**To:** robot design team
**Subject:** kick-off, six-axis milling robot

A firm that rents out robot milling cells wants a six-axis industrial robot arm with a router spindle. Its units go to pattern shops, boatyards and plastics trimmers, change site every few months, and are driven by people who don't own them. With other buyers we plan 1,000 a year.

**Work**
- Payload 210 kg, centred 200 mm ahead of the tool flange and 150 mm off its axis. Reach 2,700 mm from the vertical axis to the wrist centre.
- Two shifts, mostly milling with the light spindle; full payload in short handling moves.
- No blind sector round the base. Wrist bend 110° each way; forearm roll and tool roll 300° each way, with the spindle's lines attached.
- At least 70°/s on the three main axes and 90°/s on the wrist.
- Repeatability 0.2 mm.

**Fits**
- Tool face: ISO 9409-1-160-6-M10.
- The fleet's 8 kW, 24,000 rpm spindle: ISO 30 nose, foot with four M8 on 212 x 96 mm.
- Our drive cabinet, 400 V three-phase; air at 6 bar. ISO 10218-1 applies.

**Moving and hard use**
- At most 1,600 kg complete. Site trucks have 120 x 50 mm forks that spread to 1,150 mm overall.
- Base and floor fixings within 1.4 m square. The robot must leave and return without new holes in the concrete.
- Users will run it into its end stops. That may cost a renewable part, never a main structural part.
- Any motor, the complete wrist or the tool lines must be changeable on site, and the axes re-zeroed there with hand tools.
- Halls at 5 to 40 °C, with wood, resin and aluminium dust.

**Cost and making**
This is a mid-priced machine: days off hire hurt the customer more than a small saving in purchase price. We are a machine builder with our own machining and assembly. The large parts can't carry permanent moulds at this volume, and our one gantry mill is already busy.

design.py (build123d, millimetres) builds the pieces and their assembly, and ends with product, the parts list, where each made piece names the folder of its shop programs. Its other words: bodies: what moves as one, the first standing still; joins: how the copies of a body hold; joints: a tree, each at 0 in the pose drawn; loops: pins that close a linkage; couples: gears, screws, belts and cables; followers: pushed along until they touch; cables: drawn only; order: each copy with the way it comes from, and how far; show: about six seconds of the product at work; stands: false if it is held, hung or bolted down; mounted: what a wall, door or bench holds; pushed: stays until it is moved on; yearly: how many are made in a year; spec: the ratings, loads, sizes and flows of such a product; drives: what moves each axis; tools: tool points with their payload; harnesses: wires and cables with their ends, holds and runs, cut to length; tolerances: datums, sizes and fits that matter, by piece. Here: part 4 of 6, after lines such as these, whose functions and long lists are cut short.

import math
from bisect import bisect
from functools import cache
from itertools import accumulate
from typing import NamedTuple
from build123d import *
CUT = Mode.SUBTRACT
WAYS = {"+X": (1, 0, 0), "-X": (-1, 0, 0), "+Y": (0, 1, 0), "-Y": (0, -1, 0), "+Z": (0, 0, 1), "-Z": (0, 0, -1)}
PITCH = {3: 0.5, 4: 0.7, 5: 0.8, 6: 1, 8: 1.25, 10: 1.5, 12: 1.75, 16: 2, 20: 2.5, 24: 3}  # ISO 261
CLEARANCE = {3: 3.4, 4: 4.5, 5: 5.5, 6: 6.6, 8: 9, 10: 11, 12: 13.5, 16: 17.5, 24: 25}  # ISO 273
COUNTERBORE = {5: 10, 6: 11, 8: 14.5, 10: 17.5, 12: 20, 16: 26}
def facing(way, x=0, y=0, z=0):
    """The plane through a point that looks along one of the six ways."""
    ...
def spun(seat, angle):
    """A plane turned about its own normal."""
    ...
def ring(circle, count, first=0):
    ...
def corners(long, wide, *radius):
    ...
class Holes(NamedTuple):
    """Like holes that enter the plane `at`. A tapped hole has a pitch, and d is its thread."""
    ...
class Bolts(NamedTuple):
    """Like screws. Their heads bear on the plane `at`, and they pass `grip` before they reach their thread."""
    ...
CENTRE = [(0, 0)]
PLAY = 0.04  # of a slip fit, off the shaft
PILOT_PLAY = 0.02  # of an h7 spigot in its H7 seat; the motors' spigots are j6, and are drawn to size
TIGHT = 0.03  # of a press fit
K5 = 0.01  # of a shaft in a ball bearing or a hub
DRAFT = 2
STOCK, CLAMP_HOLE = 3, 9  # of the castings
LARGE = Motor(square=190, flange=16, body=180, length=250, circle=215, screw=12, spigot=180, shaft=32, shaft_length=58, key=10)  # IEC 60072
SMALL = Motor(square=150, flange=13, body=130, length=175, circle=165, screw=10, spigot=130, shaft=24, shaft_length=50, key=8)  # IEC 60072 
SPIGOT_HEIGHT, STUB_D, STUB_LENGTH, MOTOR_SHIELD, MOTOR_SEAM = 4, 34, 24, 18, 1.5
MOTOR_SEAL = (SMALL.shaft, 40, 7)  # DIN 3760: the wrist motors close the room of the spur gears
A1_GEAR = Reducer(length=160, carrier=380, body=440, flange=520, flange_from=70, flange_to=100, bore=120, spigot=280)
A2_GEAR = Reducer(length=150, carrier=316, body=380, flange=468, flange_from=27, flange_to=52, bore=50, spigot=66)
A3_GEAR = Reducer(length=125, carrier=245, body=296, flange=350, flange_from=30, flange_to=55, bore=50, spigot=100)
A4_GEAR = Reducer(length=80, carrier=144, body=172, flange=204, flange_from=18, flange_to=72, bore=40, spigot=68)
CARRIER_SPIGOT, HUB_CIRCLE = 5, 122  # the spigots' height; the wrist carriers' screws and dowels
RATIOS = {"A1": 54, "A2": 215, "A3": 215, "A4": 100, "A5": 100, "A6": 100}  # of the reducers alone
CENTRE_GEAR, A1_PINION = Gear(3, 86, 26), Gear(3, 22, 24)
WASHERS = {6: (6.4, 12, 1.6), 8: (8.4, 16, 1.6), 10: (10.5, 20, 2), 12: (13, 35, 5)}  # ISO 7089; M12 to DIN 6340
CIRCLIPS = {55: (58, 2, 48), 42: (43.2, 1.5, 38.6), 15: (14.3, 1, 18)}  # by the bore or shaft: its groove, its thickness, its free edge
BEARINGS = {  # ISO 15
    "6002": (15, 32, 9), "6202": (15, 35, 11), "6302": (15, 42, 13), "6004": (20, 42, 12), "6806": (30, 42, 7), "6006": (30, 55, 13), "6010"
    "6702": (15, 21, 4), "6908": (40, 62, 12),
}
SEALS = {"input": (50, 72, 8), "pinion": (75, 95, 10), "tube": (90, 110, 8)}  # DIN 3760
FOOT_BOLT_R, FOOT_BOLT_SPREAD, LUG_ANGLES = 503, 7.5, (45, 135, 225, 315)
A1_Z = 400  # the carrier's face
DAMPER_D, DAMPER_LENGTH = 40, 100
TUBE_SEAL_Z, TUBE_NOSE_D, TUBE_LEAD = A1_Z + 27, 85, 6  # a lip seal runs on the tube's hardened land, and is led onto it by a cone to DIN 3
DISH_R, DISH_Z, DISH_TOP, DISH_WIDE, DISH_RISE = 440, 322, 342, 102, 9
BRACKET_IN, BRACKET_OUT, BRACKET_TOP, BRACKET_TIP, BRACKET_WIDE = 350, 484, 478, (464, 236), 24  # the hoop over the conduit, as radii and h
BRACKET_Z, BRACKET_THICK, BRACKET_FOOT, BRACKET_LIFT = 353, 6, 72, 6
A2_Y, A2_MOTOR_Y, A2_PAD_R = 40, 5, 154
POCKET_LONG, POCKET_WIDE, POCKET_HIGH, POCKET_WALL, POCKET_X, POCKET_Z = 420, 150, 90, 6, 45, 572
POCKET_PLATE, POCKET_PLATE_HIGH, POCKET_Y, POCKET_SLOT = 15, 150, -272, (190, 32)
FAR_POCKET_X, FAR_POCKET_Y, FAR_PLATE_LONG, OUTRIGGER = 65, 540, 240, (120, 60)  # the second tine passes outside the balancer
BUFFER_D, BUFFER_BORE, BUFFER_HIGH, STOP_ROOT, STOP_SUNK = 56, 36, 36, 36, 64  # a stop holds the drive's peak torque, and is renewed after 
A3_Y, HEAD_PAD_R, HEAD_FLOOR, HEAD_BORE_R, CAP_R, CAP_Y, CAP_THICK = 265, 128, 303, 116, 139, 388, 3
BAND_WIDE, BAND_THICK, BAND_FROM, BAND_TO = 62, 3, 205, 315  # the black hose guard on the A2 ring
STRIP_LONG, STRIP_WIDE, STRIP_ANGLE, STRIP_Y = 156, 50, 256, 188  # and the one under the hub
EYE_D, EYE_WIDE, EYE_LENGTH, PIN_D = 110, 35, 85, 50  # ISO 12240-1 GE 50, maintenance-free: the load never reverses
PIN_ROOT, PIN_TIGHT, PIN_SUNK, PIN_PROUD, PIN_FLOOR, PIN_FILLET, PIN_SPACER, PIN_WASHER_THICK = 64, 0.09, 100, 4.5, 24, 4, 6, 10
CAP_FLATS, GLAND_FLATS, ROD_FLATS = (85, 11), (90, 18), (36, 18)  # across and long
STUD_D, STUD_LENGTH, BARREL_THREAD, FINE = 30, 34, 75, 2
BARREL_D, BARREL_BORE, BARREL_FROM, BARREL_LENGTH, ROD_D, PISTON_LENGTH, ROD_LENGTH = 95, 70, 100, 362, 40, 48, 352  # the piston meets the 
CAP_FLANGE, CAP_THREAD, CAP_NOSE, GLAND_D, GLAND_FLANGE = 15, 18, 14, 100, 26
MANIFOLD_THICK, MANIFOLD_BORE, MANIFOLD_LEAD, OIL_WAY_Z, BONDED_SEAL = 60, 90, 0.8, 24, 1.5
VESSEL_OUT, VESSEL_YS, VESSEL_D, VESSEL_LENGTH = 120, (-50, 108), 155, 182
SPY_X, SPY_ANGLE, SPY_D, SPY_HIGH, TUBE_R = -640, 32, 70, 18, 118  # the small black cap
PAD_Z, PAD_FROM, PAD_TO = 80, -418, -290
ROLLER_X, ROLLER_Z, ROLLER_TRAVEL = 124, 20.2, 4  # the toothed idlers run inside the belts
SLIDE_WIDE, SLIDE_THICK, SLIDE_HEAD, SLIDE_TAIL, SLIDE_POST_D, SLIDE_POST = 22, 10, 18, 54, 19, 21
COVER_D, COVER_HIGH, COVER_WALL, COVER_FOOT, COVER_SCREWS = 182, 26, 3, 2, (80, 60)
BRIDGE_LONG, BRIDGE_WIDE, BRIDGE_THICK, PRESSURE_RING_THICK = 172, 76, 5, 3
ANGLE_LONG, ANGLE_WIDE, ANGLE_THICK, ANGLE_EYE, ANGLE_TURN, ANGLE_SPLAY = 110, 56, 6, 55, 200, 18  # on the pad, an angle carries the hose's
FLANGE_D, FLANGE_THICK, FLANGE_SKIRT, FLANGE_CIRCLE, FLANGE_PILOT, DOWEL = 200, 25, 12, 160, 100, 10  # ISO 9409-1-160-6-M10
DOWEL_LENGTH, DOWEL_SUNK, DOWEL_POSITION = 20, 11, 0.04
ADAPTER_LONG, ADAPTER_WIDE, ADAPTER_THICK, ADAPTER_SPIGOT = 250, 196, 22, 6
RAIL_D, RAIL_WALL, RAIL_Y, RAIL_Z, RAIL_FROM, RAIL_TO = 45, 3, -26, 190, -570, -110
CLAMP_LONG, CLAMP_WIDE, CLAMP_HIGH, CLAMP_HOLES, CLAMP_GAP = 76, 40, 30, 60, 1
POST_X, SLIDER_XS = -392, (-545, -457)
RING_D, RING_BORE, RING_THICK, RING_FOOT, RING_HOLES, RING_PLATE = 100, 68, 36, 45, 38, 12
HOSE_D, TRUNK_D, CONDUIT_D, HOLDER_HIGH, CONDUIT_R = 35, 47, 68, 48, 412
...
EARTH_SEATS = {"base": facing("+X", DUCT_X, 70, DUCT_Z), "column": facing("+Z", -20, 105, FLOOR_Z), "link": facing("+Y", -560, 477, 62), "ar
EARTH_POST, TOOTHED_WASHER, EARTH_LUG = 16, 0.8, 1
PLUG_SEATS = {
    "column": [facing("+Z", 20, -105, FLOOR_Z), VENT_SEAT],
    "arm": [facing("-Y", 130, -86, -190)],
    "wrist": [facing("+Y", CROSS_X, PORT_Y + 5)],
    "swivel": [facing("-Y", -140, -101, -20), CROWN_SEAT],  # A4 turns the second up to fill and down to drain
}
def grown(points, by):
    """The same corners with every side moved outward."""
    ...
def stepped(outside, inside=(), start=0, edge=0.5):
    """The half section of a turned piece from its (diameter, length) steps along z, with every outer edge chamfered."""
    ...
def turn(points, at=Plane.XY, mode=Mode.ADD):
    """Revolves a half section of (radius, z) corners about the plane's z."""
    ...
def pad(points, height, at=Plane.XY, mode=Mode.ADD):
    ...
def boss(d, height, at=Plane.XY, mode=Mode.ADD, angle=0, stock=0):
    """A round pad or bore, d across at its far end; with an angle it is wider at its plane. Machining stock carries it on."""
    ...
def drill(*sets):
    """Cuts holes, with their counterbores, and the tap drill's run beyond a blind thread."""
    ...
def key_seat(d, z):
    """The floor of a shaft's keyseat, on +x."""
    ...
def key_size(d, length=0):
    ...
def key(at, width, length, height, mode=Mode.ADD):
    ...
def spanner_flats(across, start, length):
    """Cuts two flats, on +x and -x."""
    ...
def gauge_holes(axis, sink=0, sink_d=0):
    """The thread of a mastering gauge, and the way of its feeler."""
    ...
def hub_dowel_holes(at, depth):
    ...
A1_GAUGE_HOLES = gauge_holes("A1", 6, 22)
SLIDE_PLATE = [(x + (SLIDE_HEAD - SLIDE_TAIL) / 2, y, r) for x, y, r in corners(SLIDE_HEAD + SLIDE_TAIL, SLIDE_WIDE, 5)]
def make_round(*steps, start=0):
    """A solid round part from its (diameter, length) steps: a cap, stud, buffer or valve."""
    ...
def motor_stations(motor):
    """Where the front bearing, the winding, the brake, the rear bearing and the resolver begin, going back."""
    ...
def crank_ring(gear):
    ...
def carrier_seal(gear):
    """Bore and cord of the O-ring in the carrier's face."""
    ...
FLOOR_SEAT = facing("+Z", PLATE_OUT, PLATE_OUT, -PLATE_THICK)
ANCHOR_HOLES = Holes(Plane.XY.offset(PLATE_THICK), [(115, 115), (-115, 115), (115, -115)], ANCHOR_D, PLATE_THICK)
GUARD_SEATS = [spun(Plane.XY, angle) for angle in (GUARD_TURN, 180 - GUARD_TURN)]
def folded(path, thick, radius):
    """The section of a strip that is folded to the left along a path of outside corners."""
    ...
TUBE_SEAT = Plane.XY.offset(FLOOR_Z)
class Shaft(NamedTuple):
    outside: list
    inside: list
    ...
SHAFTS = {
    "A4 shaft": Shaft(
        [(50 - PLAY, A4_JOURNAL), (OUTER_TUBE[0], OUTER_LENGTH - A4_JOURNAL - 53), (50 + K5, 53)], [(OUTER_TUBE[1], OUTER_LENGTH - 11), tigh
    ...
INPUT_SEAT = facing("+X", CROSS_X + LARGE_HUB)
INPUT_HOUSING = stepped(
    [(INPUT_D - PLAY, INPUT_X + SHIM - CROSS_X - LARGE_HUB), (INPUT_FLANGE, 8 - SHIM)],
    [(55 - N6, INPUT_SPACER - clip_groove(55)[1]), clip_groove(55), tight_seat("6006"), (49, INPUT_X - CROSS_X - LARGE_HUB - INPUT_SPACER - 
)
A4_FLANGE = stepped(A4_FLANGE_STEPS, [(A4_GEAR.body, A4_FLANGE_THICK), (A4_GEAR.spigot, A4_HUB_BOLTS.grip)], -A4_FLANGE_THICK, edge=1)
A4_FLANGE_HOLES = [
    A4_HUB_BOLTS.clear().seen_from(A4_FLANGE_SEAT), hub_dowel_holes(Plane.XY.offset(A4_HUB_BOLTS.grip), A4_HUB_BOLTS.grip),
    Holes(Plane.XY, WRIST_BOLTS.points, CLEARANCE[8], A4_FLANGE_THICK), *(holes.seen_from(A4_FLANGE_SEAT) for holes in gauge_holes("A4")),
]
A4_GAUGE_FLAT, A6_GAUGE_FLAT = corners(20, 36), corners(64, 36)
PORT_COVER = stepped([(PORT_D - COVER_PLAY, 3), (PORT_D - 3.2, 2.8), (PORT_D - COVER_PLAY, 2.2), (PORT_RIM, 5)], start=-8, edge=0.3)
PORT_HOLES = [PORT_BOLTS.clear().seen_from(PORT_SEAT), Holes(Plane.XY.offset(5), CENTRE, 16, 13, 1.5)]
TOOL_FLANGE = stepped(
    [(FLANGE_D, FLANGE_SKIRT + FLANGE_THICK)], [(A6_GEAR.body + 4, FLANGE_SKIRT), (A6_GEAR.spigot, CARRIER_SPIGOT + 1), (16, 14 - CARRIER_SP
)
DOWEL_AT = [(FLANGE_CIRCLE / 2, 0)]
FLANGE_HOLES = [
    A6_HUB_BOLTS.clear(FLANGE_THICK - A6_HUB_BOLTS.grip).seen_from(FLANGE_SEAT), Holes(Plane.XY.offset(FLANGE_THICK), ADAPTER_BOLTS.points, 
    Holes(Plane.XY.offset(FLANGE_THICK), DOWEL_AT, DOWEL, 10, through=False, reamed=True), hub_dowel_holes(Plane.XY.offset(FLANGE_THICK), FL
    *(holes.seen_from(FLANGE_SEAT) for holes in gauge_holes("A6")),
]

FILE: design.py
@cache
def make_input_housing():
    with BuildPart() as housing:
        turn(INPUT_HOUSING)
        drill(INPUT_BOLTS.clear().seen_from(INPUT_SEAT))
    return housing.part


@cache
def make_wrist_flange():
    with BuildPart() as flange:
        turn(A4_FLANGE)
        pad(A4_GAUGE_FLAT, 2, A4_FLANGE_HOLES[-1].at, CUT)
        drill(*A4_FLANGE_HOLES)
    return flange.part


@cache
def make_port_cover():
    with BuildPart() as cover:
        turn(PORT_COVER)
        drill(*PORT_HOLES)
    return cover.part


@cache
def make_tool_flange():
    with BuildPart() as flange:
        turn(TOOL_FLANGE)
        pad(A6_GAUGE_FLAT, 2, FLANGE_HOLES[-1].at, CUT)
        drill(*FLANGE_HOLES)
    return flange.part


TENSION_STUD = Shaft([(SLIDE_POST_D, 2), (15 + K5, BEARINGS["6202"][2] - 0.2)], [], [])  # its head clamps the bearing's inner ring to the post
TENSION_THREAD = Holes(Plane.XY.reverse(), CENTRE, 8, 13, PITCH[8])
SLIDE_SLOTS = [(facing("+Z", x, y, -SLIDE_THICK), CLEARANCE[6], CLEARANCE[6] + 2 * ROLLER_TRAVEL) for x, y in SLIDE_BOLTS["A5"].points]
SLIDE_HOLE = ROLLER_BOLTS["A5"].clear().seen_from(SLIDE_SEATS["A5"])
JACK_THREAD = Holes(facing("-X", -SLIDE_TAIL, 0, -SLIDE_THICK / 2), CENTRE, 5, 8, PITCH[5])


@cache
def make_tension_slide():
    with BuildPart() as slide:
        pad(SLIDE_PLATE, -SLIDE_THICK)
        boss(SLIDE_POST_D, SLIDE_POST)
        for slot in SLIDE_SLOTS:
            key(*slot, SLIDE_THICK, CUT)
        drill(SLIDE_HOLE, JACK_THREAD)
    return slide.part


@cache
def make_tension_stud():
    with BuildPart() as stud:
        turn(TENSION_STUD.profile)
        drill(TENSION_THREAD)
    return stud.part


PRESSURE_RING_D, PRESSURE_RING_BORE = HUB_CIRCLE + 20, HUB_CIRCLE - 26
PRESSURE_RING_HOLES = Holes(Plane.XY.offset(PRESSURE_RING_THICK), A5_HUB_BOLTS.points, CLEARANCE[A5_HUB_BOLTS.d], PRESSURE_RING_THICK)


@cache
def make_pressure_ring():  # spreads the A5 hub screws' force over the light alloy
    with BuildPart() as part:
        boss(PRESSURE_RING_D, PRESSURE_RING_THICK)
        boss(PRESSURE_RING_BORE, PRESSURE_RING_THICK, mode=CUT)
        drill(PRESSURE_RING_HOLES)
    return part.part


GAUGE_HIGH = 14
GAUGE = stepped([(8, 5), (6.2, 2), (14, 5), (12, GAUGE_HIGH - 5)], [(FEELER_D + 0.1, GAUGE_HIGH + 7)], -7, edge=0.4)
FEELER_SEAT = Holes(Plane.XY.offset(GAUGE_HIGH), CENTRE, *FEELER_BODY, through=False)
GAUGE_HOLDER = [(-62, -34, 10), (-34, -34, 10), (12, -12, 10), (12, 12, 10), (-34, 34, 10), (-62, 34, 10)]
GAUGE_HOLDER_SEAT = GAUGE_SEATS["A3"].reverse()
GAUGE_HOLDER_HOLES = [holes.seen_from(GAUGE_HOLDER_SEAT) for holes in (GAUGE_HOLDER_BOLTS.clear(), *gauge_holes("A3"))]


@cache
def make_gauge_cartridge():
    with BuildPart() as gauge:
        turn(GAUGE)
        drill(FEELER_SEAT)
        boss(FEELER_D, 0.54, FEELER_SEAT.at.reverse().offset(FEELER_SEAT.depth), CUT, angle=70)  # the drill's point
    return gauge.part


def make_feeler(reach):
    """A plunger at rest, drawn as one with its body and its spring."""
    body, long = FEELER_BODY
    return make_round((FEELER_D, reach + GAUGE_HIGH - long), (body - PLAY, long), (FEELER_D, 4), start=-reach)


@cache
def make_gauge_holder():
    with BuildPart() as holder:
        pad(GAUGE_HOLDER, GAUGE_HOLDER_THICK)
        drill(*GAUGE_HOLDER_HOLES)
    return holder.part


# ================================================================ Covers, guards and buffers
BRIDGE = corners(BRIDGE_LONG, BRIDGE_WIDE, BRIDGE_WIDE / 2 - 2)
BRIDGE_HOLES = [holes.seen_from(BRIDGE_SEAT) for holes in (BRIDGE_BOLTS.clear(), COVER_BOLTS.tapped(through=BRIDGE_THICK))]


@cache
def make_cover_bridge():  # takes the cover's screws, and comes off for a change of belts
    with BuildPart() as bridge:
        pad(BRIDGE, BRIDGE_THICK)
        drill(*BRIDGE_HOLES)
    return bridge.part


def dome(d, high, flat, wall=0, below=0):
    """Half section of a domed cap with a flat crown, or with a wall the room under it."""
    return [(0, -below), (d / 2 - wall + below * 0.05, -below), (d / 2 - wall - 0.4, 0.34 * high - wall / 2, 0.2 * high - wall / 2), (flat / 2, high - wall, 0.4 * d), (0, high - wall)]


@cache
def cover_outside():
    with BuildPart() as cover:
        turn(dome(COVER_D, COVER_HIGH, 84))
        for x, y in COVER_BOLTS.points:
            boss(15, COVER_FOOT + COVER_WALL - COVER_HIGH, facing("+Z", x, y, COVER_HIGH), CUT, DRAFT)
    return cover.part


@cache
def cover_room():
    with BuildPart() as room:
        turn(dome(COVER_D, COVER_HIGH, 84, COVER_WALL))
        for x, y in COVER_BOLTS.points:
            boss(20, COVER_FOOT - COVER_HIGH, facing("+Z", x, y, COVER_HIGH), CUT, DRAFT)
        fillet(room.edges().filter_by(GeomType.BSPLINE), COVER_WALL / 2)  # the roots of the bosses
        for x, y in COVER_BOLTS.points:
            boss(CLEARANCE[6], COVER_FOOT + COVER_WALL, facing("+Z", x, y), angle=1)
    return room.part


@cache
def make_wrist_cover():
    with BuildPart() as cover:
        add(cover_outside())
        add(cover_room(), mode=CUT)
    return cover.part


@cache
def saddle():
    """The arm's tube under the small cap, with the cap's gap."""
    with BuildPart() as tube:
        boss(2 * TUBE_R + 2, 160, facing("+X", -80, 0, -TUBE_R))
    return tube.part


@cache
def cap_outside():
    with BuildPart() as cap:
        turn(dome(SPY_D, SPY_HIGH, 30, below=8))
        boss(12, -5, Plane.XY.offset(SPY_HIGH), CUT, DRAFT)
    return cap.part


@cache
def cap_room():
    with BuildPart() as room:
        turn(dome(SPY_D, SPY_HIGH, 30, 2.5, 8))
        add(saddle())
        turn([(0, -1), (5.5, -1), (6, SPY_HIGH - 8), (8.4, SPY_HIGH - 7), (8.7, SPY_HIGH), (0, SPY_HIGH)], mode=CUT)
        boss(CLEARANCE[6], SPY_HIGH - 3, Plane.XY.offset(-2), angle=0.6)
    return room.part


@cache
def make_inspection_cap():
    with BuildPart() as cap:
        add(cap_outside())
        add(cap_room(), mode=CUT)
    return cap.part


@cache
def make_elbow_cap():
    with BuildPart() as cap:
        boss(2 * CAP_R, CAP_THICK)
        drill(Holes(Plane.XY.offset(CAP_THICK), CAP_BOLTS.points, CLEARANCE[5], CAP_THICK))
    return cap.part


BAND_Y = A2_Y + 3


@cache
def make_hose_guard():
    inner = A2_GEAR.flange / 2
    with BuildPart() as band:
        with BuildSketch(Plane((0, 0, 0), x_dir=around_y(1, BAND_FROM, 0).x_dir, z_dir=around_y(1, BAND_FROM + 90, 0).x_dir)):
            with Locations((inner, BAND_Y)):
                Rectangle(BAND_THICK, BAND_WIDE, align=Align.MIN)
        revolve(axis=Axis((0, 0, 0), (0, -1, 0)), revolution_arc=BAND_TO - BAND_FROM)
        drill(*(bolts.clear()._replace(depth=BAND_THICK + 1) for bolts in BAND_BOLTS))
    return band.part


HUB_GUARD = corners(STRIP_LONG, STRIP_WIDE, 10)


@cache
def make_hub_guard():
    with BuildPart() as strip:
        pad(HUB_GUARD, BAND_THICK)
        drill(STRIP_BOLTS.clear().seen_from(STRIP_SEAT))
    return strip.part


def bracket_outline(heel):
    """The hoop and its hanging leg as (radius, z); its inner leg runs down to `heel`."""
    (tip_r, tip_z), wide, crown = BRACKET_TIP, BRACKET_WIDE, (BRACKET_OUT - BRACKET_IN) / 2 - 2
    return [
        (BRACKET_IN, heel), (BRACKET_IN + wide, heel), (BRACKET_IN + wide, BRACKET_TOP - wide, wide - crown), (BRACKET_OUT - wide, BRACKET_TOP - wide, wide - crown),
        (BRACKET_OUT - wide, DISH_TOP + 24, -20), (DISH_R + 4, DISH_TOP, 20), (tip_r - 9, tip_z, 6), (tip_r + 9, tip_z, 6), (BRACKET_OUT, DISH_TOP + 24, 80),
        (BRACKET_OUT, BRACKET_TOP, crown), (BRACKET_IN, BRACKET_TOP, crown),
    ]

BRACKET_HOLES = BRACKET_BOLTS.clear().seen_from(BRACKET_SEAT)


@cache
def make_conduit_bracket():
    """Keeps the conduit on the dish and a fork's tine off it. It turns with the column, and passes between the guard and the connector box."""
    heel = BRACKET_Z + 3 * BRACKET_THICK
    with BuildPart() as bracket:
        pad(bracket_outline(heel), BRACKET_THICK)
        pad(folded([(BRACKET_Z, BRACKET_FOOT), (BRACKET_Z, 0), (heel, 0)], BRACKET_THICK, BRACKET_THICK), BRACKET_WIDE, Plane.YZ.offset(BRACKET_IN))
        drill(BRACKET_HOLES)
    return bracket.part


STOP_PIN = stepped([(STOP_ROOT + 2 * TIGHT, STOP_SUNK + BUFFER_HIGH), (BUFFER_BORE + 8, 4)], start=-STOP_SUNK, edge=0.8)


@cache
def make_stop_pin():
    with BuildPart() as pin:
        turn(STOP_PIN)
    return pin.part


@cache
def make_stop_buffer():  # a new one is stretched over the pin's head
    with BuildPart() as buffer:
        boss(BUFFER_D - 1, BUFFER_HIGH, angle=1)
        boss(BUFFER_BORE, BUFFER_HIGH, mode=CUT, angle=0.6)
    return buffer.part


POCKET_SLOTS = [(20, y) for y in (-22, 24)]
NEAR_POCKET = facing("+Z", POCKET_X, POCKET_Y - POCKET_PLATE - POCKET_WIDE / 2, POCKET_Z)
POCKET_HOLES = Holes(POCKET_SEAT.offset(POCKET_PLATE).reverse(), [(x, -50) for x, _ in INNER_POCKET_BOLTS.points], CLEARANCE[16], POCKET_WALL).seen_from(NEAR_POCKET)
OUTRIGGER_LONG = FAR_POCKET_Y + POCKET_WIDE / 2 - 2 * POCKET_WALL + POCKET_Y - POCKET_PLATE


@cache
def make_fork_pocket():
    with BuildPart() as pocket:
        with BuildSketch(Plane.YZ):
            RectangleRounded(POCKET_WIDE, POCKET_HIGH, 2 * POCKET_WALL)
            RectangleRounded(POCKET_WIDE - 2 * POCKET_WALL, POCKET_HIGH - 2 * POCKET_WALL, POCKET_WALL, mode=CUT)
        extrude(amount=POCKET_LONG / 2, both=True)
        for x, y in POCKET_SLOTS:
            pad(corners(*POCKET_SLOT, 10), POCKET_HIGH, facing("+Z", x, y), CUT)
        drill(POCKET_HOLES)
    return pocket.part


POCKET_OUTLINE, FAR_PLATE = (corners(long, POCKET_PLATE_HIGH, 8) for long in (POCKET_LONG, FAR_PLATE_LONG))
POCKET_PLATE_HOLES = [bolts.clear().seen_from(POCKET_SEAT) for bolts in (POCKET_BOLTS, INNER_POCKET_BOLTS)]


@cache
def make_pocket_plate():
    with BuildPart() as plate:
        pad(POCKET_OUTLINE, POCKET_PLATE)
        drill(*POCKET_PLATE_HOLES)
    return plate.part


@cache
def make_outrigger_plate():
    with BuildPart() as plate:
        pad(FAR_PLATE, POCKET_PLATE)
        drill(FAR_POCKET_BOLTS.clear().seen_from(FAR_POCKET_SEAT))
    return plate.part


@cache
def make_outrigger():
    with BuildPart() as beam:
        pad(corners(*OUTRIGGER, 2 * POCKET_WALL), OUTRIGGER_LONG)
        pad(grown(corners(*OUTRIGGER, 2 * POCKET_WALL), -POCKET_WALL), OUTRIGGER_LONG, mode=CUT)
    return beam.part


# ================================================================ Balancer
GROOVE, GROOVE_WIDE, BACKUP = 4.8, 4.2, 1.4  # for a 3 mm O-ring, off the diameter and along it; its back-up ring
GUIDE_BAND, STEP_SEAL, U_CUP, WIPER = (3, 9.7), (11, 4.2), (10, 8), (8, 4)  # grooves for 1.5 mm guide strip, and to ISO 7425, 5597 and 6195


def grooved(land, mate, *plan):
    """The steps of a face that runs on the diameter `mate`: a number is the length of a land, a pair is a groove."""
    return [(mate + math.copysign(step[0], land - mate), step[1]) if isinstance(step, tuple) else (land, step) for step in plan]


def starts(steps, z=0):
    """Where each groove between lands begins."""
    return [z + end for end in accumulate(length for _, length in steps)][:-1:2]


STATIC = GROOVE, GROOVE_WIDE + BACKUP
BARREL_END = BARREL_FROM + BARREL_LENGTH
MANIFOLD_Z, GLAND_Z, PISTON_Z = BARREL_END - MANIFOLD_THICK, BARREL_END - CAP_THREAD - CAP_NOSE, ROD_Z - STUD_LENGTH
# The gland clamps the manifold to the barrel's shoulder; the oil passes in a gallery between two O-rings
MANIFOLD_SEAT = grooved(MANIFOLD_BORE - PLAY, MANIFOLD_BORE, 8, STATIC, 6.4, (4, 8), 5, STATIC, 21.2)
BARREL = stepped(
    [(BARREL_D, BARREL_LENGTH - MANIFOLD_THICK), *MANIFOLD_SEAT],
    [(BARREL_THREAD, CAP_THREAD - 4), (BARREL_THREAD + 1, 5), (BARREL_BORE, BARREL_LENGTH - 2 * CAP_THREAD - 2.2), (BARREL_THREAD + 1, 5), (BARREL_THREAD, CAP_THREAD - 4)], edge=0.8,
)
BARREL_PORTS = [Holes(facing("+X", MANIFOLD_BORE / 2, 0, MANIFOLD_Z + OIL_WAY_Z - BARREL_FROM), CENTRE, 8, 12), Holes(facing("-X", -BARREL_D / 2, 0, CAP_THREAD + 4), CENTRE, 5, 13, PITCH[5])]
STUD = [(STUD_D, STUD_LENGTH - 5), (STUD_D - 3, 5)]
REAR_CAP = stepped([*STUD, (BARREL_D, CAP_FLANGE), (BARREL_THREAD - 3, 4), (BARREL_THREAD, CAP_THREAD - 4)], start=-STUD_LENGTH, edge=0.8)
GLAND_NOSE = grooved(BARREL_BORE - PLAY, BARREL_BORE, 4, STATIC, CAP_NOSE - 4 - STATIC[1])
GLAND_BORE = grooved(ROD_D + 0.3, ROD_D, 4, GUIDE_BAND, 4, STEP_SEAL, 5, U_CUP, 4, GUIDE_BAND, 3, WIPER, 2.4)
GLAND = stepped([*GLAND_NOSE, (BARREL_THREAD, CAP_THREAD - 4), (BARREL_THREAD - 3, 4), (GLAND_D, GLAND_FLANGE)], GLAND_BORE, edge=0.3)
PISTON_RIM = grooved(BARREL_BORE - 0.4, BARREL_BORE, 5, GUIDE_BAND, 7.2, STEP_SEAL, 7.2, GUIDE_BAND, 5)
PISTON_SOCKET = [(ROD_D, 5), (ROD_D + GROOVE, GROOVE_WIDE), (ROD_D, PISTON_LENGTH - STUD_LENGTH - GROOVE_WIDE - 5)]
PISTON = stepped(PISTON_RIM, [(STUD_D, STUD_LENGTH), *PISTON_SOCKET], edge=0.3)
ROD = stepped([*STUD, (ROD_D - PLAY, ROD_LENGTH), *STUD[::-1]], start=-STUD_LENGTH, edge=0.8)
GLAND_LENGTH, ROD_FLATS_Z = CAP_NOSE + CAP_THREAD + GLAND_FLANGE, ROD_LENGTH - ROD_FLATS[1] - 4  # the rod's flats never reach the wiper
SPANNER_HOLES = Holes(Plane.XY.reverse(), ring(48, 2), 6, 8, through=False)  # in the piston, for a face spanner
MANIFOLD_TOP, MANIFOLD_NEAR, MANIFOLD_FAR = VESSEL_OUT + 28, VESSEL_YS[0] - 30, VESSEL_YS[1] + 30
MANIFOLD = [(-60, -60, 58), (20, -60, -30), (90, MANIFOLD_NEAR, 12), (MANIFOLD_TOP, MANIFOLD_NEAR, 12), (MANIFOLD_TOP, MANIFOLD_FAR, 12), (90, MANIFOLD_FAR, 12), (-60, 32, 58)]
VESSEL_PORTS = Holes(Plane.XY.reverse(), [(VESSEL_OUT, -y) for y in VESSEL_YS], 18, 18, 1.5, False)
MANIFOLD_WAYS = [  # from the burst plug, the gauge and the filling coupling
    Holes(facing("+X", MANIFOLD_TOP, 0, OIL_WAY_Z), CENTRE, 10.5, MANIFOLD_TOP - MANIFOLD_BORE / 2 + 4),
    *(Holes(facing(side, VESSEL_OUT, y, OIL_WAY_Z + 1), CENTRE, 10.5, (MANIFOLD_FAR - MANIFOLD_NEAR) / 2 + 3) for side, y in (("+Y", MANIFOLD_FAR), ("-Y", MANIFOLD_NEAR))),
]
MANIFOLD_THREADS = [way._replace(d=12, depth=15, pitch=1.5, through=False) for way in MANIFOLD_WAYS]
MANIFOLD_CLAMPS = Holes(VESSEL_PORTS.at, [(70, 45), (90, -30), (85, -105), (30, -70)], CLAMP_HOLE, MANIFOLD_THICK)  # for the machine's clamps


@cache
def make_balancer_barrel():
    with BuildPart() as barrel:
        turn(BARREL)
        drill(*BARREL_PORTS)
    return barrel.part


@cache
def make_balancer_cap():
    with BuildPart() as cap:
        turn(REAR_CAP)
        spanner_flats(CAP_FLATS[0], 0, CAP_FLATS[1])
    return cap.part


@cache
def make_balancer_gland():
    with BuildPart() as gland:
        turn(GLAND)
        spanner_flats(GLAND_FLATS[0], GLAND_LENGTH, -GLAND_FLATS[1])
    return gland.part


@cache
def make_piston():
    with BuildPart() as piston:
        turn(PISTON)
        drill(SPANNER_HOLES)
    return piston.part


@cache
def make_piston_rod():
    with BuildPart() as rod:
        turn(ROD)
        spanner_flats(ROD_FLATS[0], ROD_FLATS_Z, ROD_FLATS[1])
    return rod.part


@cache
def make_manifold():
    with BuildPart() as block:
        pad(MANIFOLD, MANIFOLD_THICK)
        boss(MANIFOLD_BORE, MANIFOLD_THICK, mode=CUT)
        boss(MANIFOLD_BORE, MANIFOLD_LEAD, mode=CUT, angle=45)
        drill(VESSEL_PORTS, MANIFOLD_CLAMPS, *MANIFOLD_WAYS, *MANIFOLD_THREADS)
    return block.part


PIN_STEPS = [(PIN_ROOT + PIN_TIGHT, PIN_SUNK + PIN_PROUD - 0.2), (PIN_D - PLAY, PIN_SPACER + EYE_WIDE + 0.4)]
PIVOT_PIN = [
    (r, z, PIN_FILLET) if 2 * r == PIN_D - PLAY and z < PIN_PROUD else (r, z) for r, z in stepped(PIN_STEPS, [(CLEARANCE[12], PIN_SUNK + PIN_TOP)], -PIN_SUNK, edge=0.8)
]
EYE_SPACER = [(PIN_D / 2 + PIN_FILLET, 0), (PIN_ROOT / 2, 0), (PIN_ROOT / 2, PIN_SPACER - 1), (PIN_ROOT / 2 - 1, PIN_SPACER), (PIN_D / 2 + 0.1, PIN_SPACER), (PIN_D / 2 + 0.1, PIN_FILLET)]
PIN_WASHER = stepped([(PIN_D + 10, PIN_WASHER_THICK)], [(CLEARANCE[12], PIN_WASHER_THICK)])


@cache
def make_pivot_pin():
    with BuildPart() as pin:
        turn(PIVOT_PIN)
    return pin.part


@cache
def make_pin_spacer():
    """Keeps the eye off the pin's fillet."""
    with BuildPart() as spacer:
        turn(EYE_SPACER)
    return spacer.part


@cache
def make_pin_washer():
    with BuildPart() as washer:
        turn(PIN_WASHER)
    return washer.part


# ================================================================ Spindle adapter and hose package
ADAPTER = [(ADAPTER_LONG / 2, -60, 12), (ADAPTER_LONG / 2, 60, 12), (0, ADAPTER_WIDE / 2 + 4, 90), (-ADAPTER_LONG / 2, 60, 12), (-ADAPTER_LONG / 2, -60, 12), (0, -ADAPTER_WIDE / 2 - 4, 90)]
ADAPTER_HOLES = [
    ADAPTER_BOLTS.clear(ADAPTER_THICK - ADAPTER_BOLTS.grip, 22).seen_from(ADAPTER_SEAT), Holes(Plane.XY.offset(ADAPTER_THICK), SPINDLE_BOLTS.points, CLEARANCE[8], ADAPTER_THICK),
    Holes(Plane.XY.offset(ADAPTER_THICK), DOWEL_AT, DOWEL, ADAPTER_THICK, reamed=True),
]


@cache
def make_spindle_adapter():
    with BuildPart() as plate:
        pad(ADAPTER, ADAPTER_THICK)
        turn(stepped([(FLANGE_PILOT - PILOT_PLAY, ADAPTER_SPIGOT + 1)], start=-ADAPTER_SPIGOT))  # centres in the ISO 9409-1 flange's pilot
        drill(*ADAPTER_HOLES)
    return plate.part


@cache
def make_rail():
    with BuildPart() as rail:
        with BuildSketch():
            Circle(RAIL_D / 2)
            Circle(RAIL_D / 2 - RAIL_WALL, mode=CUT)
        extrude(amount=RAIL_TO - RAIL_FROM)
    return rail.part


CLAMP_STUB = stepped([(RAIL_D, STUB_LONG)], [(CLEARANCE[12], STUB_LONG)], edge=0.8)
STUB_BORE = Holes(Plane.XY.offset(STUB_LONG), CENTRE, 32, STUB_LONG - STUB_BOLT.grip)


@cache
def make_clamp_stub():
    with BuildPart() as stub:
        turn(CLAMP_STUB)
        drill(STUB_BORE)
    return stub.part


@cache
def make_clamp_half():  # DIN 3015 tube clamp; the tube runs along x
    with BuildPart() as half:
        pad(corners(CLAMP_WIDE, CLAMP_LONG, 8), CLAMP_HIGH - CLAMP_GAP, Plane.XY.offset(CLAMP_GAP))
        boss(RAIL_D, CLAMP_WIDE, facing("+X", -CLAMP_WIDE / 2), CUT)
        drill(Holes(Plane.XY.offset(CLAMP_HIGH), CLAMP_PAIR, CLEARANCE[8], CLAMP_HIGH))
    return half.part


POST_HIGH, RAIL_POST = RAIL_Z - CLAMP_HIGH - TRAY_THICK - PAD_Z, corners(CLAMP_WIDE, CLAMP_LONG + 4)
POST_PLATE_SEAT = facing("+Z", POST_X, RAIL_Y, PAD_Z + POST_HIGH)
POST_HOLES = Holes(Plane.XY.offset(POST_HIGH), CLAMP_PAIR, CLEARANCE[8], POST_HIGH)


@cache
def make_rail_post():
    with BuildPart() as post:
        pad(RAIL_POST, POST_HIGH)
        drill(POST_HOLES)
    return post.part


RING_BASE = corners(84, CLAMP_LONG + 4, 6)
RING_BASE_HOLES = [Holes(Plane.XY.offset(RING_PLATE), CLAMP_PAIR, 8, RING_PLATE, PITCH[8]), Holes(Plane.XY.offset(RING_PLATE), ring(RING_HOLES, 4), CLEARANCE[6], RING_PLATE, sink=RING_PLATE - 4, sink_d=COUNTERBORE[6])]
EAR, EAR_OUT, RING_SLIT = 12, 70, 8  # a screw through the ears pinches the bush
HOSE_RING = [
    (-RING_FOOT, -38), (-EAR, -RING_D / 2, -11), (-EAR, -EAR_OUT, 3), (EAR, -EAR_OUT, 3), (EAR, -RING_D / 2, -11), (RING_D / 2, -32, 44),
    (RING_D / 2, RING_D / 2, RING_D / 2), (-20, RING_D / 2, 20), (-RING_FOOT, 38),
]
EAR_BOLT = Bolts(facing("+X", EAR, 7 - EAR_OUT), CENTRE, 6, 25, EAR + RING_SLIT / 2)
EAR_HOLES = [EAR_BOLT.clear()._replace(depth=EAR - RING_SLIT / 2), EAR_BOLT.tapped(through=EAR - RING_SLIT / 2)]
RING_THREADS = Holes(facing("-X", -RING_FOOT), RING_PAIR, 6, 12, PITCH[6], False)


@cache
def make_ring_plate():
    with BuildPart() as plate:
        pad(RING_BASE, RING_PLATE)
        drill(*RING_BASE_HOLES)
    return plate.part


@cache
def make_hose_ring():
    with BuildPart() as part:
        pad(HOSE_RING, RING_THICK, Plane.XY.offset(-RING_THICK / 2))
        boss(RING_BORE, RING_THICK, Plane.XY.offset(-RING_THICK / 2), CUT)
        pad(corners(RING_SLIT, EAR_OUT), RING_THICK, facing("+Z", 0, -EAR_OUT / 2, -RING_THICK / 2), CUT)
        drill(RING_THREADS, *EAR_HOLES)
    return part.part


# The hose slides through the guide bushes on the rail. The bush at the tool grips it, and has a rib that sits in a corrugation
BUSH_OUTSIDE, BUSH_START = [(RING_BORE + 0.8, 4), (RING_BORE - 0.1, RING_THICK + 0.2), (RING_BORE + 8, 6)], -RING_THICK / 2 - 4.2
HOSE_BUSH = stepped(BUSH_OUTSIDE, [(HOSE_D, RING_THICK + 10.2)], BUSH_START, edge=2)
BELL = [(36.5, 24), (34, 23), (31.5, 20.5), (29, 15.5), (27, 6), (27, -6), (28.5, -15), (30, -19.5), (32, BUSH_START)]  # the guide's bore, as (radius, z)
GUIDE_BUSH = [corner for corner in stepped(BUSH_OUTSIDE, start=BUSH_START, edge=1) if corner[0]] + BELL


@cache
def make_hose_bush():
    with BuildPart() as bush:
        turn(HOSE_BUSH)
    return bush.part


@cache
def make_guide_bush():
    with BuildPart() as bush:
        turn(GUIDE_BUSH)
    return bush.part


TRAY_BEND, TRAY_NOTCH, TRAY_RELIEF = 9, (190, 64), 25  # the rail ends in the notch; the outline runs square to each bend as far as the relief
CLIP_D, CLIP_HIGH, HOSE_CLAMP_HIGH, PLUG_HIGH, PLUG_AHEAD, ROW_TURN, OUTLET_Y = 18, 28, 35, 27, 152, 17, 88  # in a row behind the rail: a clamp, the plug pairs, the hose's fixed end
OUTLET_SEAT = spun(Plane(POST_PLATE_SEAT.location * Pos(0, OUTLET_Y, TRAY_THICK)), ROW_TURN)
FIXED_END_SEAT = spun(Plane(TRAY_SEAT.location * Pos(-160, 172, TRAY_THICK)), ROW_TURN)
NOSE_CLAMP_SEAT = spun(Plane(ANGLE_SEAT.location * facing("+X", ANGLE_LONG, 0, ANGLE_EYE).location), ANGLE_SPLAY - 90)
CLIP_SEATS = [OUTLET_SEAT, FIXED_END_SEAT]
CLIP_BOLTS, NOSE_CLAMP_BOLT = [Bolts(seat.offset(5), CENTRE, 8, 20, 5 + TRAY_THICK) for seat in CLIP_SEATS], Bolts(NOSE_CLAMP_SEAT.offset(5), CENTRE, 8, 20, 5 + ANGLE_THICK)
TRAY_HOLES = [bolts.clear().seen_from(TRAY_SEAT) for bolts in (TRAY_BOLTS, CLIP_BOLTS[1])]
TRAY_THREADS = [bolts.tapped(through=TRAY_THICK).seen_from(TRAY_SEAT) for bolts in (VALVE_BOLTS, AIR_BLOCK_BOLTS, REGULATOR_BOLTS, FILTER_BOLTS, REEL_BOLTS)]
TRAY_END, PANEL_SHIFT = TRAY_LONG / 2, (PANEL_HIGH - TRAY_RELIEF) * math.tan(math.radians(PANEL_LEAN))
PANEL = [(-TRAY_END, TRAY_RELIEF), (PANEL_SHIFT - TRAY_END, PANEL_HIGH, 12), (PANEL_SHIFT + TRAY_END, PANEL_HIGH, 12), (TRAY_END, TRAY_RELIEF)]  # as (x, height)
RIM = [(TRAY_TAIL, RIM_HIGH, 12), (RIM_FROM, RIM_HIGH, 12)]
DECK_REAR = [(TRAY_END, TRAY_NEAR + TRAY_RELIEF, -4), (TRAY_END + 45, TRAY_NEAR + TRAY_RELIEF, 30), (TRAY_TAIL, 130, 40)]
DECK_FRONT = [
    (RIM_FROM, TRAY_FAR - TRAY_RELIEF), (-TRAY_END, 110, 20),
    *((x - TRAY_END, RAIL_Y - TRAY_Y + side * TRAY_NOTCH[1] / 2, *r) for side in (1, -1) for x, *r in [(0,), (TRAY_NOTCH[0], -10)][::side]),
]


@cache
def make_valve_tray():
    """A deck for the hose's bight, with the valve panel folded up on its near side and a rim on its far side."""
    path = [(TRAY_NEAR, PANEL_HIGH), (TRAY_NEAR, 0), (TRAY_FAR, 0), (TRAY_FAR, RIM_HIGH)]
    with BuildPart() as tray:
        pad(folded(path, TRAY_THICK, TRAY_BEND), TRAY_END + TRAY_TAIL, Plane.YZ.offset(-TRAY_END))
        with BuildPart(mode=Mode.INTERSECT):
            pad([(-TRAY_END, TRAY_NEAR), (TRAY_END, TRAY_NEAR), *DECK_REAR, (TRAY_TAIL, TRAY_FAR), (RIM_FROM, TRAY_FAR), *DECK_FRONT], TRAY_RELIEF)
            pad(PANEL, -2 * TRAY_THICK, Plane.XZ.offset(-TRAY_NEAR))
            pad([(RIM_FROM, TRAY_RELIEF), (TRAY_TAIL, TRAY_RELIEF), *RIM], 2 * TRAY_THICK, Plane.XZ.offset(-TRAY_FAR))
        drill(*TRAY_HOLES, *TRAY_THREADS)
    return tray.part


POST_PLATE = [(x, y if y < 0 else OUTLET_Y + 24, 4) for x, y in RAIL_POST]
POST_PLATE_HOLES = [Holes(Plane.XY.offset(TRAY_THICK), [*CLAMP_PAIR, (0, OUTLET_Y)], CLEARANCE[8], TRAY_THICK)]


@cache
def make_post_plate():
    with BuildPart() as plate:
        pad(POST_PLATE, TRAY_THICK)
        drill(*POST_PLATE_HOLES)
    return plate.part


ANGLE_HEEL, ANGLE_HIGH = 32, ANGLE_EYE + 24
ANGLE_HOLES = [ANGLE_BOLTS.clear().seen_from(ANGLE_SEAT), Holes(Plane.XY.offset(ANGLE_THICK), CENTRE, 28, ANGLE_THICK)]  # the oil plug stays free


@cache
def make_hose_angle():
    with BuildPart() as angle:
        pad(folded([(-ANGLE_HEEL, 0), (ANGLE_LONG, 0), (ANGLE_LONG, ANGLE_HIGH)], ANGLE_THICK, ANGLE_THICK), ANGLE_WIDE, Plane.XZ.offset(-ANGLE_WIDE / 2))
        drill(*ANGLE_HOLES, NOSE_CLAMP_BOLT.clear().seen_from(ANGLE_SEAT))
    return angle.part


# ================================================================ The pieces, where they sit, and the order in which they go in
ORANGE, BLACK, GREY = "#e8671f paint", "#232323 paint", "#b9b7ab paint"
IRON, ALLOY, PLATE_ALLOY = "ductile iron", "aluminium A356", "aluminium 6061-T6"
MILD, SHEET, SHAFT_STEEL, PIN_STEEL, GEAR_STEEL = "mild steel S235", "steel DC01", "steel C45", "alloy steel 42CrMo4", "case-hardening steel 16MnCr5"
FREE_STEEL = "free-cutting steel 11SMnPb30"
FRAMES = {
    **dict.fromkeys(("base", "column", "trailing stop", "A1 input", "A1 rotor", "A2 rotor"), BASE), "link": LINK,
    **dict.fromkeys(("arm", "A3 rotor", "A4 rotor", "A4 idler", "A4 shaft", "A5 rotor", "A5 idler", "A5 shaft", "A6 rotor"), ARM),
    **dict.fromkeys(("wrist", "A5 cross", "A6 cross", "A5 input", "A5 roller", "A6 roller"), WRIST), **dict.fromkeys(("swivel", "A6 through", "A6 input"), SWIVEL),
    **dict.fromkeys(("flange", "spindle"), FLANGE), **dict.fromkeys(("barrel", "rod"), BALANCER),
}
PIECES, PLACES, SCREWS, EARTH_POSTS, JOINS, ORDER, CONDUIT_STATIONS = {}, {}, {}, {}, [], [], []
BODIES = {body: [] for body in FRAMES}


def point(body, *at):
    return [round(v, 3) for v in (FRAMES[body] * Pos(*at)).position]


def way(body, *along):
    return [round(v, 6) for v in (FRAMES[body] * Pos(*along)).position - FRAMES[body].position]


def threads(*sets):
    """The threads of tapped holes."""
    ends = lambda holes, spot: [[round(v, 3) for v in holes.at.from_local_coords((*spot, -z))] for z in (holes.sink, holes.depth)]
    return [{"male": False, "d": holes.d, "pitch": holes.pitch, **dict(zip(("from", "to"), ends(holes, spot)))} for holes in sets if holes.pitch for spot in holes.points]


def thread(male, d, pitch, start, end):
    return {"male": male, "d": d, "pitch": pitch, "from": [0, 0, start], "to": [0, 0, end]}


def made(name, material, finish, **more):
    PIECES[name] = {"folder": name.lower().replace(" ", "_"), "material": material, "finish": finish, **more}
    return name


def bought(name, sold_as, finish, grams, material="steel", **more):
    PIECES[name] = {"bought": sold_as, "finish": finish, "material": material, "grams": grams, **more}
    return name


def standard(name, size):
    PIECES[name] = {"bought": size}
    return name


def fit(name, body, *seats, frame=None):
    """Sets copies of a piece on seats in a body's frame, and gives their names."""
    places = PLACES.setdefault(name, [])
    copies = [f"{name}-{len(places) + k + 1}" for k in range(len(seats) or 1)]
    places += [FRAMES[frame or body] * seat.location for seat in seats or [Plane.XY]]
    BODIES[body] += copies
    return copies


def put(copies, body=None, side=None, travel=0, **more):
    """A step of the assembly: the copies come from that side, in that body's frame."""
    source = {"from": way(body, *(WAYS[side] if isinstance(side, str) else side)), "travel": travel} if body else {}
    ORDER.append({"put": copies, **source, **more})
    return copies


def bench(name, first):
    """Makes the steps from the one that puts `first` a group, which is built aside."""
    start = next(k for k, step in enumerate(ORDER) if step.get("put", [None])[0] == first[0])
    steps = ORDER[start:]
    ORDER[start:] = [*(step for step in steps if "group" in step), {"group": name, "steps": [step for step in steps if "put" in step]}]
    return [f"@{name}"]


def join(copies, others, how):
    JOINS.extend([copy, others[0], how] for copy in copies)
    return copies


def screw_in(body, *sets, frame=None, aside=0, finish=None):
    """Drives sets of screws. With `aside`, each comes from that far outside its bolt circle."""
    for bolts in sets:
        name = f"Screw M{bolts.d}x{bolts.length}"
        PIECES.setdefault(name, {"bought": f"ISO4762 M{bolts.d}x{bolts.length}"}).update({"finish": finish} if finish else {})
        SCREWS[name] = bolts.d, bolts.length
        seats = seats_of(bolts)
        if not aside:
            put(fit(name, body, *seats, frame=frame), frame or body, bolts.at.z_dir, bolts.length + 5)
        for seat in seats if aside else []:
            moves = (seat.z_dir * (bolts.length + 2), (seat.origin - bolts.at.origin).normalized() * aside)
            put(fit(name, body, seat), path=[way(body, *move) for move in moves])


def on_washers(body, bolts, name="Washer", sold_as="ISO7089 M6", finish="zinc steel", aside=0):
    """Screws on washers. M6 is tightened to 10 N m on steel, and to 1.5 N m on plastic."""
    bore, outside, thick = WASHERS[bolts.d]
    washer, seats = bought(name, sold_as, "zinc steel", round(0.006 * thick * (outside**2 - bore**2))), seats_of(bolts)
    if not aside:
        put(fit(washer, body, *seats), body, bolts.at.z_dir, 20)
    for seat in seats if aside else []:
        moves = (seat.z_dir * 20, (seat.origin - bolts.at.origin).normalized() * aside)
        put(fit(washer, body, seat), path=[way(body, *move) for move in moves])
    screw_in(body, bolts._replace(at=bolts.at.offset(thick)), finish=finish, aside=aside)


def seats_of(pattern, offset=0):
    return [Plane(pattern.at.location * Pos(*spot, offset)) for spot in pattern.points]


def shrink_on(name, shaft, body, seat, frame, side, travel):
    """Shrinks a gear or pulley on its shaft, over the key."""
    return join(put(fit(name, body, seat), frame, side, travel), shaft, "press")


def dowels(holes, part, body, frame=None):
    pins = fit(bought("Dowel", f"ISO2338 {DOWEL}x{DOWEL_LENGTH}", "steel", 12), body, *seats_of(holes, -DOWEL_LENGTH / 2), frame=frame)
    join(put(pins, frame or body, holes.at.z_dir, 30), part, "press")


def hub_pins(at, carrier, body, frame=None):
    """A round dowel, and a diamond pin whose reliefs face it."""
    holes, (first, second) = hub_dowel_holes(at, DOWEL_SUNK), HUB_DOWELS
    dowels(holes._replace(points=[first]), carrier, body, frame)
    seat = spun(seats_of(holes, -DOWEL_LENGTH / 2)[1], math.degrees(math.atan2(first[1] - second[1], first[0] - second[0])))
    pin = fit(bought("Diamond pin", f"hardened diamond locating pin {DOWEL}x{DOWEL_LENGTH}", "steel", 10), body, seat, frame=frame)
    join(put(pin, frame or body, at.z_dir, 30), carrier, "press")


def bearing(size, play=""):
    bore, outside, width = BEARINGS[size]
    return bought(f"Bearing {size}", f"sealed ball bearing {size}-2RS{play} {bore}x{outside}x{width}", "steel", round(0.004 * width * (outside**2 - bore**2)))


def seal(kind):
    return bought(f"Seal {SEALS[kind][0]}", "radial shaft seal DIN 3760 {}x{}x{} FKM".format(*SEALS[kind]), "#5a3a28 rubber", 30, "rubber FKM")


def circlip(size):
    sold_as = {55: "circlip for bores DIN 472 55x2", 42: "snap ring for bores SB 42x1.5", 15: "circlip for shafts DIN 471 15x1"}[size]
    groove, thick, edge = CIRCLIPS[size]
    return bought(f"Circlip {size}", sold_as, "blackened steel", round(0.006 * thick * abs(groove**2 - edge**2), 1), "spring steel", flexible=True)


def o_ring(bore, cord):
    return bought(f"O-ring {bore}", f"ORING {bore}x{cord}", "black rubber", round(bore * cord**2 / 300, 1), "rubber NBR")


def keys(shaft, body, seat):
    """Presses a shaft's keys into it."""
    copy, pressed = [f"{shaft}-{len(PLACES[shaft])}"], []
    for d, z, *sliding in SHAFTS[shaft].keys:
        width, length, height = key_size(d, *sliding)
        name = "Sliding key" if sliding else "Key" if d == 15 else f"Key {width}x{height}"
        bought(name, f"parallel key DIN 6885-{1 if d == 15 else 3} A {width}x{height}x{length}", "steel", round(0.007 * width * length * height))
        pressed.append(join(fit(name, body, Plane(seat.location * key_seat(d, z).location)), copy, "press"))
    return pressed


def motor(axis, body, turned=0):
    """The parts of a servo motor, case and rotor first."""
    size, kind, share = (LARGE, "Main", 1) if axis in ("A1", "A2", "A3") else (SMALL, "Wrist", 0.45)
    rating = "5 kW 14 A, 27 Nm at standstill," if size is LARGE else "2.5 kW 7 A, 11 Nm at standstill,"
    sold_as, seat = f"AC servo motor 400 V {rating} 3000 rpm with 24 V holding brake{', FKM shaft seal' * (size is SMALL)} and resolver", MOTOR_SEATS[axis]
    part = lambda name, finish, grams, *material: bought(f"{kind} motor {name}", sold_as, finish, round(grams * share), *material)
    front, _, _, rear, resolver = motor_stations(size)
    return [
        *fit(part("case", "#38393b paint", 7000), body, seat), *fit(part("rotor", "steel", 5500), f"{axis} rotor", spun(seat, turned)),
        *fit(part("stator", "copper", 8000), body, seat), *fit(part("brake", "blackened steel", 2400), body, seat),
        *fit(part("bearing", "steel", 180), body, seat.offset(front - 13), seat.offset(rear - 13)), *fit(part("resolver", "brass", 200), body, seat.offset(resolver - 10)),
        *(fit(part("seal", "#5a3a28 rubber", 25, "rubber FKM"), body, seat.offset(SPIGOT_HEIGHT - MOTOR_SEAL[2])) if size is SMALL else []),
    ]


REDUCERS = {  # name, size, rated N m, grams of case, carrier, bearing, disc, crank, input
    A1_GEAR: ("A1", "hollow cycloidal reducer size 500", 4900, (54000, 44000, 3500, 7000, 2200, 6000)),
    A2_GEAR: ("A2", "cycloidal reducer size 600", 6000, (42000, 30000, 2200, 6000, 2000, 2400)),
    A3_GEAR: ("A3", "cycloidal reducer size 500", 4900, (21000, 17000, 1100, 3500, 1000, 4600)),
    A4_GEAR: ("Wrist", "hollow cycloidal reducer size 100", 1050, (5600, 4300, 200, 750, 150, 500)),
}

def reducer(axis, gear, frame, case_body, carrier_body, input_body, hub_bolts, hub_seat=None, case_seat=None):
    """The parts of a reducer: case, carrier and input first."""
    core, seat = gear if gear in REDUCERS else A4_GEAR, GEAR_SEATS[axis]
    kind, size, rated, grams = REDUCERS[core]
    sold_as = f"{size}, ratio {RATIOS[axis]}, {rated} Nm, with main bearings, sealed and filled"
    part = lambda name, k, finish="steel", **more: bought(name, sold_as, finish, grams[k], **more)
    case_frame, case_seat = (case_body, case_seat) if case_seat else (frame, seat)
    hub_frame, hub_seat = (carrier_body, hub_seat) if hub_seat else (frame, seat)
    band = threads(*(bolts.tapped().seen_from(case_seat) for bolts in BAND_BOLTS)) if axis == "A2" else []
    return [
        *fit(part(f"{axis} reducer case", 0, ORANGE, threads=band), case_body, case_seat, frame=case_frame),
        *fit(part(f"{kind} reducer carrier", 1, "blackened steel", threads=threads(hub_bolts.tapped().seen_from(hub_seat))), carrier_body, hub_seat, frame=hub_frame),
        *fit(part(f"{axis} reducer input", 5), input_body, seat, frame=frame),
        *fit(part(f"{kind} main bearing", 2), case_body, *(case_seat.offset(share * gear.length + 0.025) for share in (0.3, 0.7)), frame=case_frame),
        *fit(part(f"{kind} cycloid disc", 3), carrier_body, *(hub_seat.offset(share * gear.length) for share in (0.41, 0.555)), frame=hub_frame),
        *fit(part(f"{kind} crank", 4), carrier_body, *(Plane(hub_seat.location * Pos(*spot)) for spot in crank_ring(core)), frame=hub_frame),
    ]


def face_seal(gear, body, seat, frame=None):
    bore, cord = carrier_seal(gear)
    put(fit(o_ring(bore, cord), body, seat.offset(0.39 * cord), frame=frame), frame or body, -seat.z_dir, 20)


def oil_plugs(body):
    plug = bought("Oil plug", "magnetic screw plug DIN 908 M16x1.5", "zinc steel", 25, threads=[thread(True, 16, 1.5, 0, -10)])
    vent = bought("Vent plug", "breather plug with splash guard M16x1.5", "brass", 35, "brass", threads=PIECES[plug]["threads"])
    for seat in PLUG_SEATS[body]:
        put(fit(vent if seat is VENT_SEAT else plug, body, seat), body, seat.z_dir, 30)


def earth_post(body):
    """A post that goes in dry on a toothed washer, and the screw of its lug."""
    seat, own = EARTH_SEATS[body], [thread(True, 8, PITCH[8], 0, -10), thread(False, 6, PITCH[6], EARTH_POST, EARTH_POST - 12)]
    put(fit(bought("Toothed washer", "serrated lock washer DIN 6798 A M8", "zinc steel", 1), body, seat), body, seat.z_dir, 20)
    put(fit(bought("Earth post", f"hexagon spacer 13 x {EARTH_POST}, M8 stud, M6 thread", "zinc steel", 20, threads=own), body, seat.offset(TOOTHED_WASHER)), body, seat.z_dir, 20)
    screw_in(body, Bolts(seat.offset(TOOTHED_WASHER + EARTH_POST + EARTH_LUG), CENTRE, 6, 10, EARTH_LUG), finish="zinc steel")
    EARTH_POSTS[body] = f"Earth post-{len(EARTH_POSTS) + 1}"


def mastering_gauge(axis, body, frame=None, travel=50):
    seat, reach, frame = GAUGE_SEATS[axis], REACH[axis], frame or body
    gauge = put(fit(made("Gauge cartridge", "stainless steel 303", "stainless steel", threads=[thread(True, 8, PITCH[8], -2, -7)]), body, seat, frame=frame))
    feeler = bought(f"Feeler {reach}", f"spring-return gauge plunger, body 6x12, pin 3x{reach + 2}, stroke 4", "stainless steel", 5)
    join(put(fit(feeler, body, seat, frame=frame), frame, seat.z_dir, 70), gauge, "glue")  # a slip fit with retaining compound: pressing would pinch the pin
    put(bench(f"{axis} gauge", gauge), frame, seat.z_dir, travel)


def holders(name, body, seats):
    for seat in seats:
        CONDUIT_STATIONS.append((body, seat, *put(fit(name, body, seat), body, "+X" if seat is TAIL_SEAT else seat.z_dir, 60)))
        screw_in(body, HOLDER_BOLTS[body][0]._replace(at=seat.offset(5)))
        if seat is TAIL_SEAT:
            put(ORDER.pop()["put"], path=[way(body, *move) for move in (seat.z_dir * 45, (0, -40, 0), (200, 0, 0))])


# Screws are grade 12.9, and every thread goes in with locking compound. Plates and covers on castings get flange sealant.
# The A1 gears run in oil, the wrist's spur and bevel gears in fluid grease; splines and the trailing stop's slot are greased.

# ---------------------------------------------------------------- Base and A1
floor_seats = [Plane(Rot(0, 0, angle - 45) * FLOOR_SEAT.location) for angle in LUG_ANGLES]
anchor = bought("Anchor", "bonded anchor M16 with filling washer and nut", "zinc steel", 110)
for plate, seat in zip(put(fit(made("Floor plate", MILD, GREY), "base", *floor_seats)), floor_seats):  # the anchors' resin fills the holes in the plates too
    join(put(fit(anchor, "base", *(Plane(seat.location * hole.location) for hole in seats_of(ANCHOR_HOLES))), "base", "+Z", 40), [plate], "glue")
base = put(fit(made("Base", IRON, ORANGE), "base"))
put(fit(bought("Harness clamp", f"cable clamp for {TRUNK_D} mm", "black plastic", 110, "PA6"), "base", *HOLDER_SEATS["base"]), "base", "-Z", 60)
screw_in("base", *HOLDER_BOLTS["base"])
earth_post("base")
put(bench("base", base), "base", "+Z", 100)
foot_bolt = bought("Foot bolt", "ISO4017 M24x75", "zinc steel", 380)
put(fit(foot_bolt, "base", *seats_of(FOOT_BOLTS)), "base", "+Z", 120)
for seat in GUARD_SEATS:
    put(fit(made("Base guard", "ABS", "#262422 plastic"), "base", seat), "base", seat.y_dir, 500)
on_washers("base", GUARD_BOLTS)
a1_reducer = put(reducer("A1", A1_GEAR, "base", "base", "column", "A1 input", A1_HUB_BOLTS), "base", "+Z", 120)
screw_in("base", A1_CASE_BOLTS._replace(points=[spot for spot in A1_CASE_BOLTS.points if spot not in TRACK_BOLTS.points]))
track = put(fit(made("Stop track", "wear steel 450 HB", "blackened steel"), "base", TRACK_SEAT))
put(fit(made("Drag block", PIN_STEEL, "blackened steel"), "trailing stop", DRAG_SEAT), "base", "+Z", 40)
on_washers("trailing stop", DRAG_BOLTS, "Drag washer", "hardened washer DIN 6340 M12", finish=None)
damper = bought("Crash damper", f"single-use crash damper {DAMPER_D}x{DAMPER_LENGTH}, 65 kN over 72 mm, with polyurethane cap and M10 stud", "zinc steel", 300, threads=[thread(True, 10, PITCH[10], 0, -12)])
for seat in (Plane(DRAG_SEAT.location * seat.location) for seat in DAMPER_SEATS):
    put(fit(damper, "trailing stop", seat), "base", seat.z_dir, 20)
put(bench("trailing stop", track), "base", "+Z", 100)
screw_in("base", TRACK_BOLTS)
face_seal(A1_GEAR, "column", GEAR_SEATS["A1"])
join(put(fit(made("A1 centre gear", GEAR_STEEL, "steel"), "A1 input", Plane.XY.offset(A1_Z + 8)), "base", "+Z", 50), a1_reducer[2:], "press")
join(put(fit(seal("tube"), "A1 input", Plane.XY.offset(TUBE_SEAL_Z)), "base", "+Z", 30), a1_reducer[2:], "press")
column = put(fit(made("Column", IRON, ORANGE, threads=threads(*A1_GAUGE_HOLES, *gauge_holes("A2"))), "column"), "base", "+Z", 150)
screw_in("column", A1_HUB_BOLTS)
put(fit(made("Cable tube", SHAFT_STEEL, "blackened steel"), "column", TUBE_SEAT), "base", "+Z", 760)
screw_in("column", TUBE_BOLTS)
oil_plugs("column")
pipe_threads = [thread(True, DRAIN_D, 1.5, DRAIN_THREAD + 3, 0), thread(True, DRAIN_D, 1.5, DRAIN_LENGTH - DRAIN_THREAD - 3, DRAIN_LENGTH)]
level_threads = [thread(False, DRAIN_D, 1.5, 0, DRAIN_THREAD + 3), thread(False, DRAIN_D, 1.5, LEVEL_BODY, LEVEL_BODY - DRAIN_THREAD - 3)]
level_seat = DRAIN_SEAT.offset(DRAIN_LENGTH - 2 * DRAIN_THREAD)
for name, seat, travel in (
    (bought("Drain pipe", f"pipe nipple 12x2 x {DRAIN_LENGTH}, M12x1.5 at both ends", "zinc steel", 55, threads=pipe_threads), DRAIN_SEAT.offset(-DRAIN_THREAD), DRAIN_LENGTH),
    (bought("Level gauge", "oil level gauge with vented sight tube and drain port, M12x1.5", "brass", 110, "brass", threads=level_threads), level_seat, 30),
    (bought("Drain plug", "magnetic screw plug DIN 908 M12x1.5", "zinc steel", 14, threads=[thread(True, DRAIN_D, 1.5, 0, -10)]), level_seat.offset(LEVEL_BODY), 30),
):
    put(fit(name, "column", seat), "base", seat.z_dir, travel)
earth_post("column")
mastering_gauge("A1", "column")
mastering_gauge("A2", "column")
join(put(fit(seal("pinion"), "column", MOTOR_SEATS["A1"].offset(SPIGOT_HEIGHT + 1)), "base", "+Z", 400), column, "press")
HALF_TOOTH = 90 + 180 / A1_PINION.teeth
a1_motor = put(motor("A1", "column", HALF_TOOTH))
a1_pinion = fit(made("A1 pinion", GEAR_STEEL, "steel"), "A1 rotor", spun(MOTOR_SEATS["A1"], HALF_TOOTH).offset(63).reverse())
join(put(a1_pinion, "base", "-Z", 70), a1_motor[1:], "press")  # pinions go on warm, so that no force passes through a motor
put(bench("A1 motor", a1_motor), "base", "+Z", 520)
screw_in("column", MOTOR_BOLTS["A1"])
stay = bought("Harness stay", f"hexagon spacer 30 x {STAY_LENGTH}, M12 stud, M8 thread", "zinc steel", 1500, threads=[thread(True, 12, PITCH[12], 0, -14), thread(False, 8, PITCH[8], STAY_LENGTH, STAY_LENGTH - 16)])
put(fit(stay, "column", STAY_SEAT), "base", "+Z", 420)
holders("Harness clamp", "column", [STAY_SEAT.offset(STAY_LENGTH)])
conduit_holder = bought("Conduit holder", "conduit holder clamp NW 56", "black plastic", 90, "PA6")
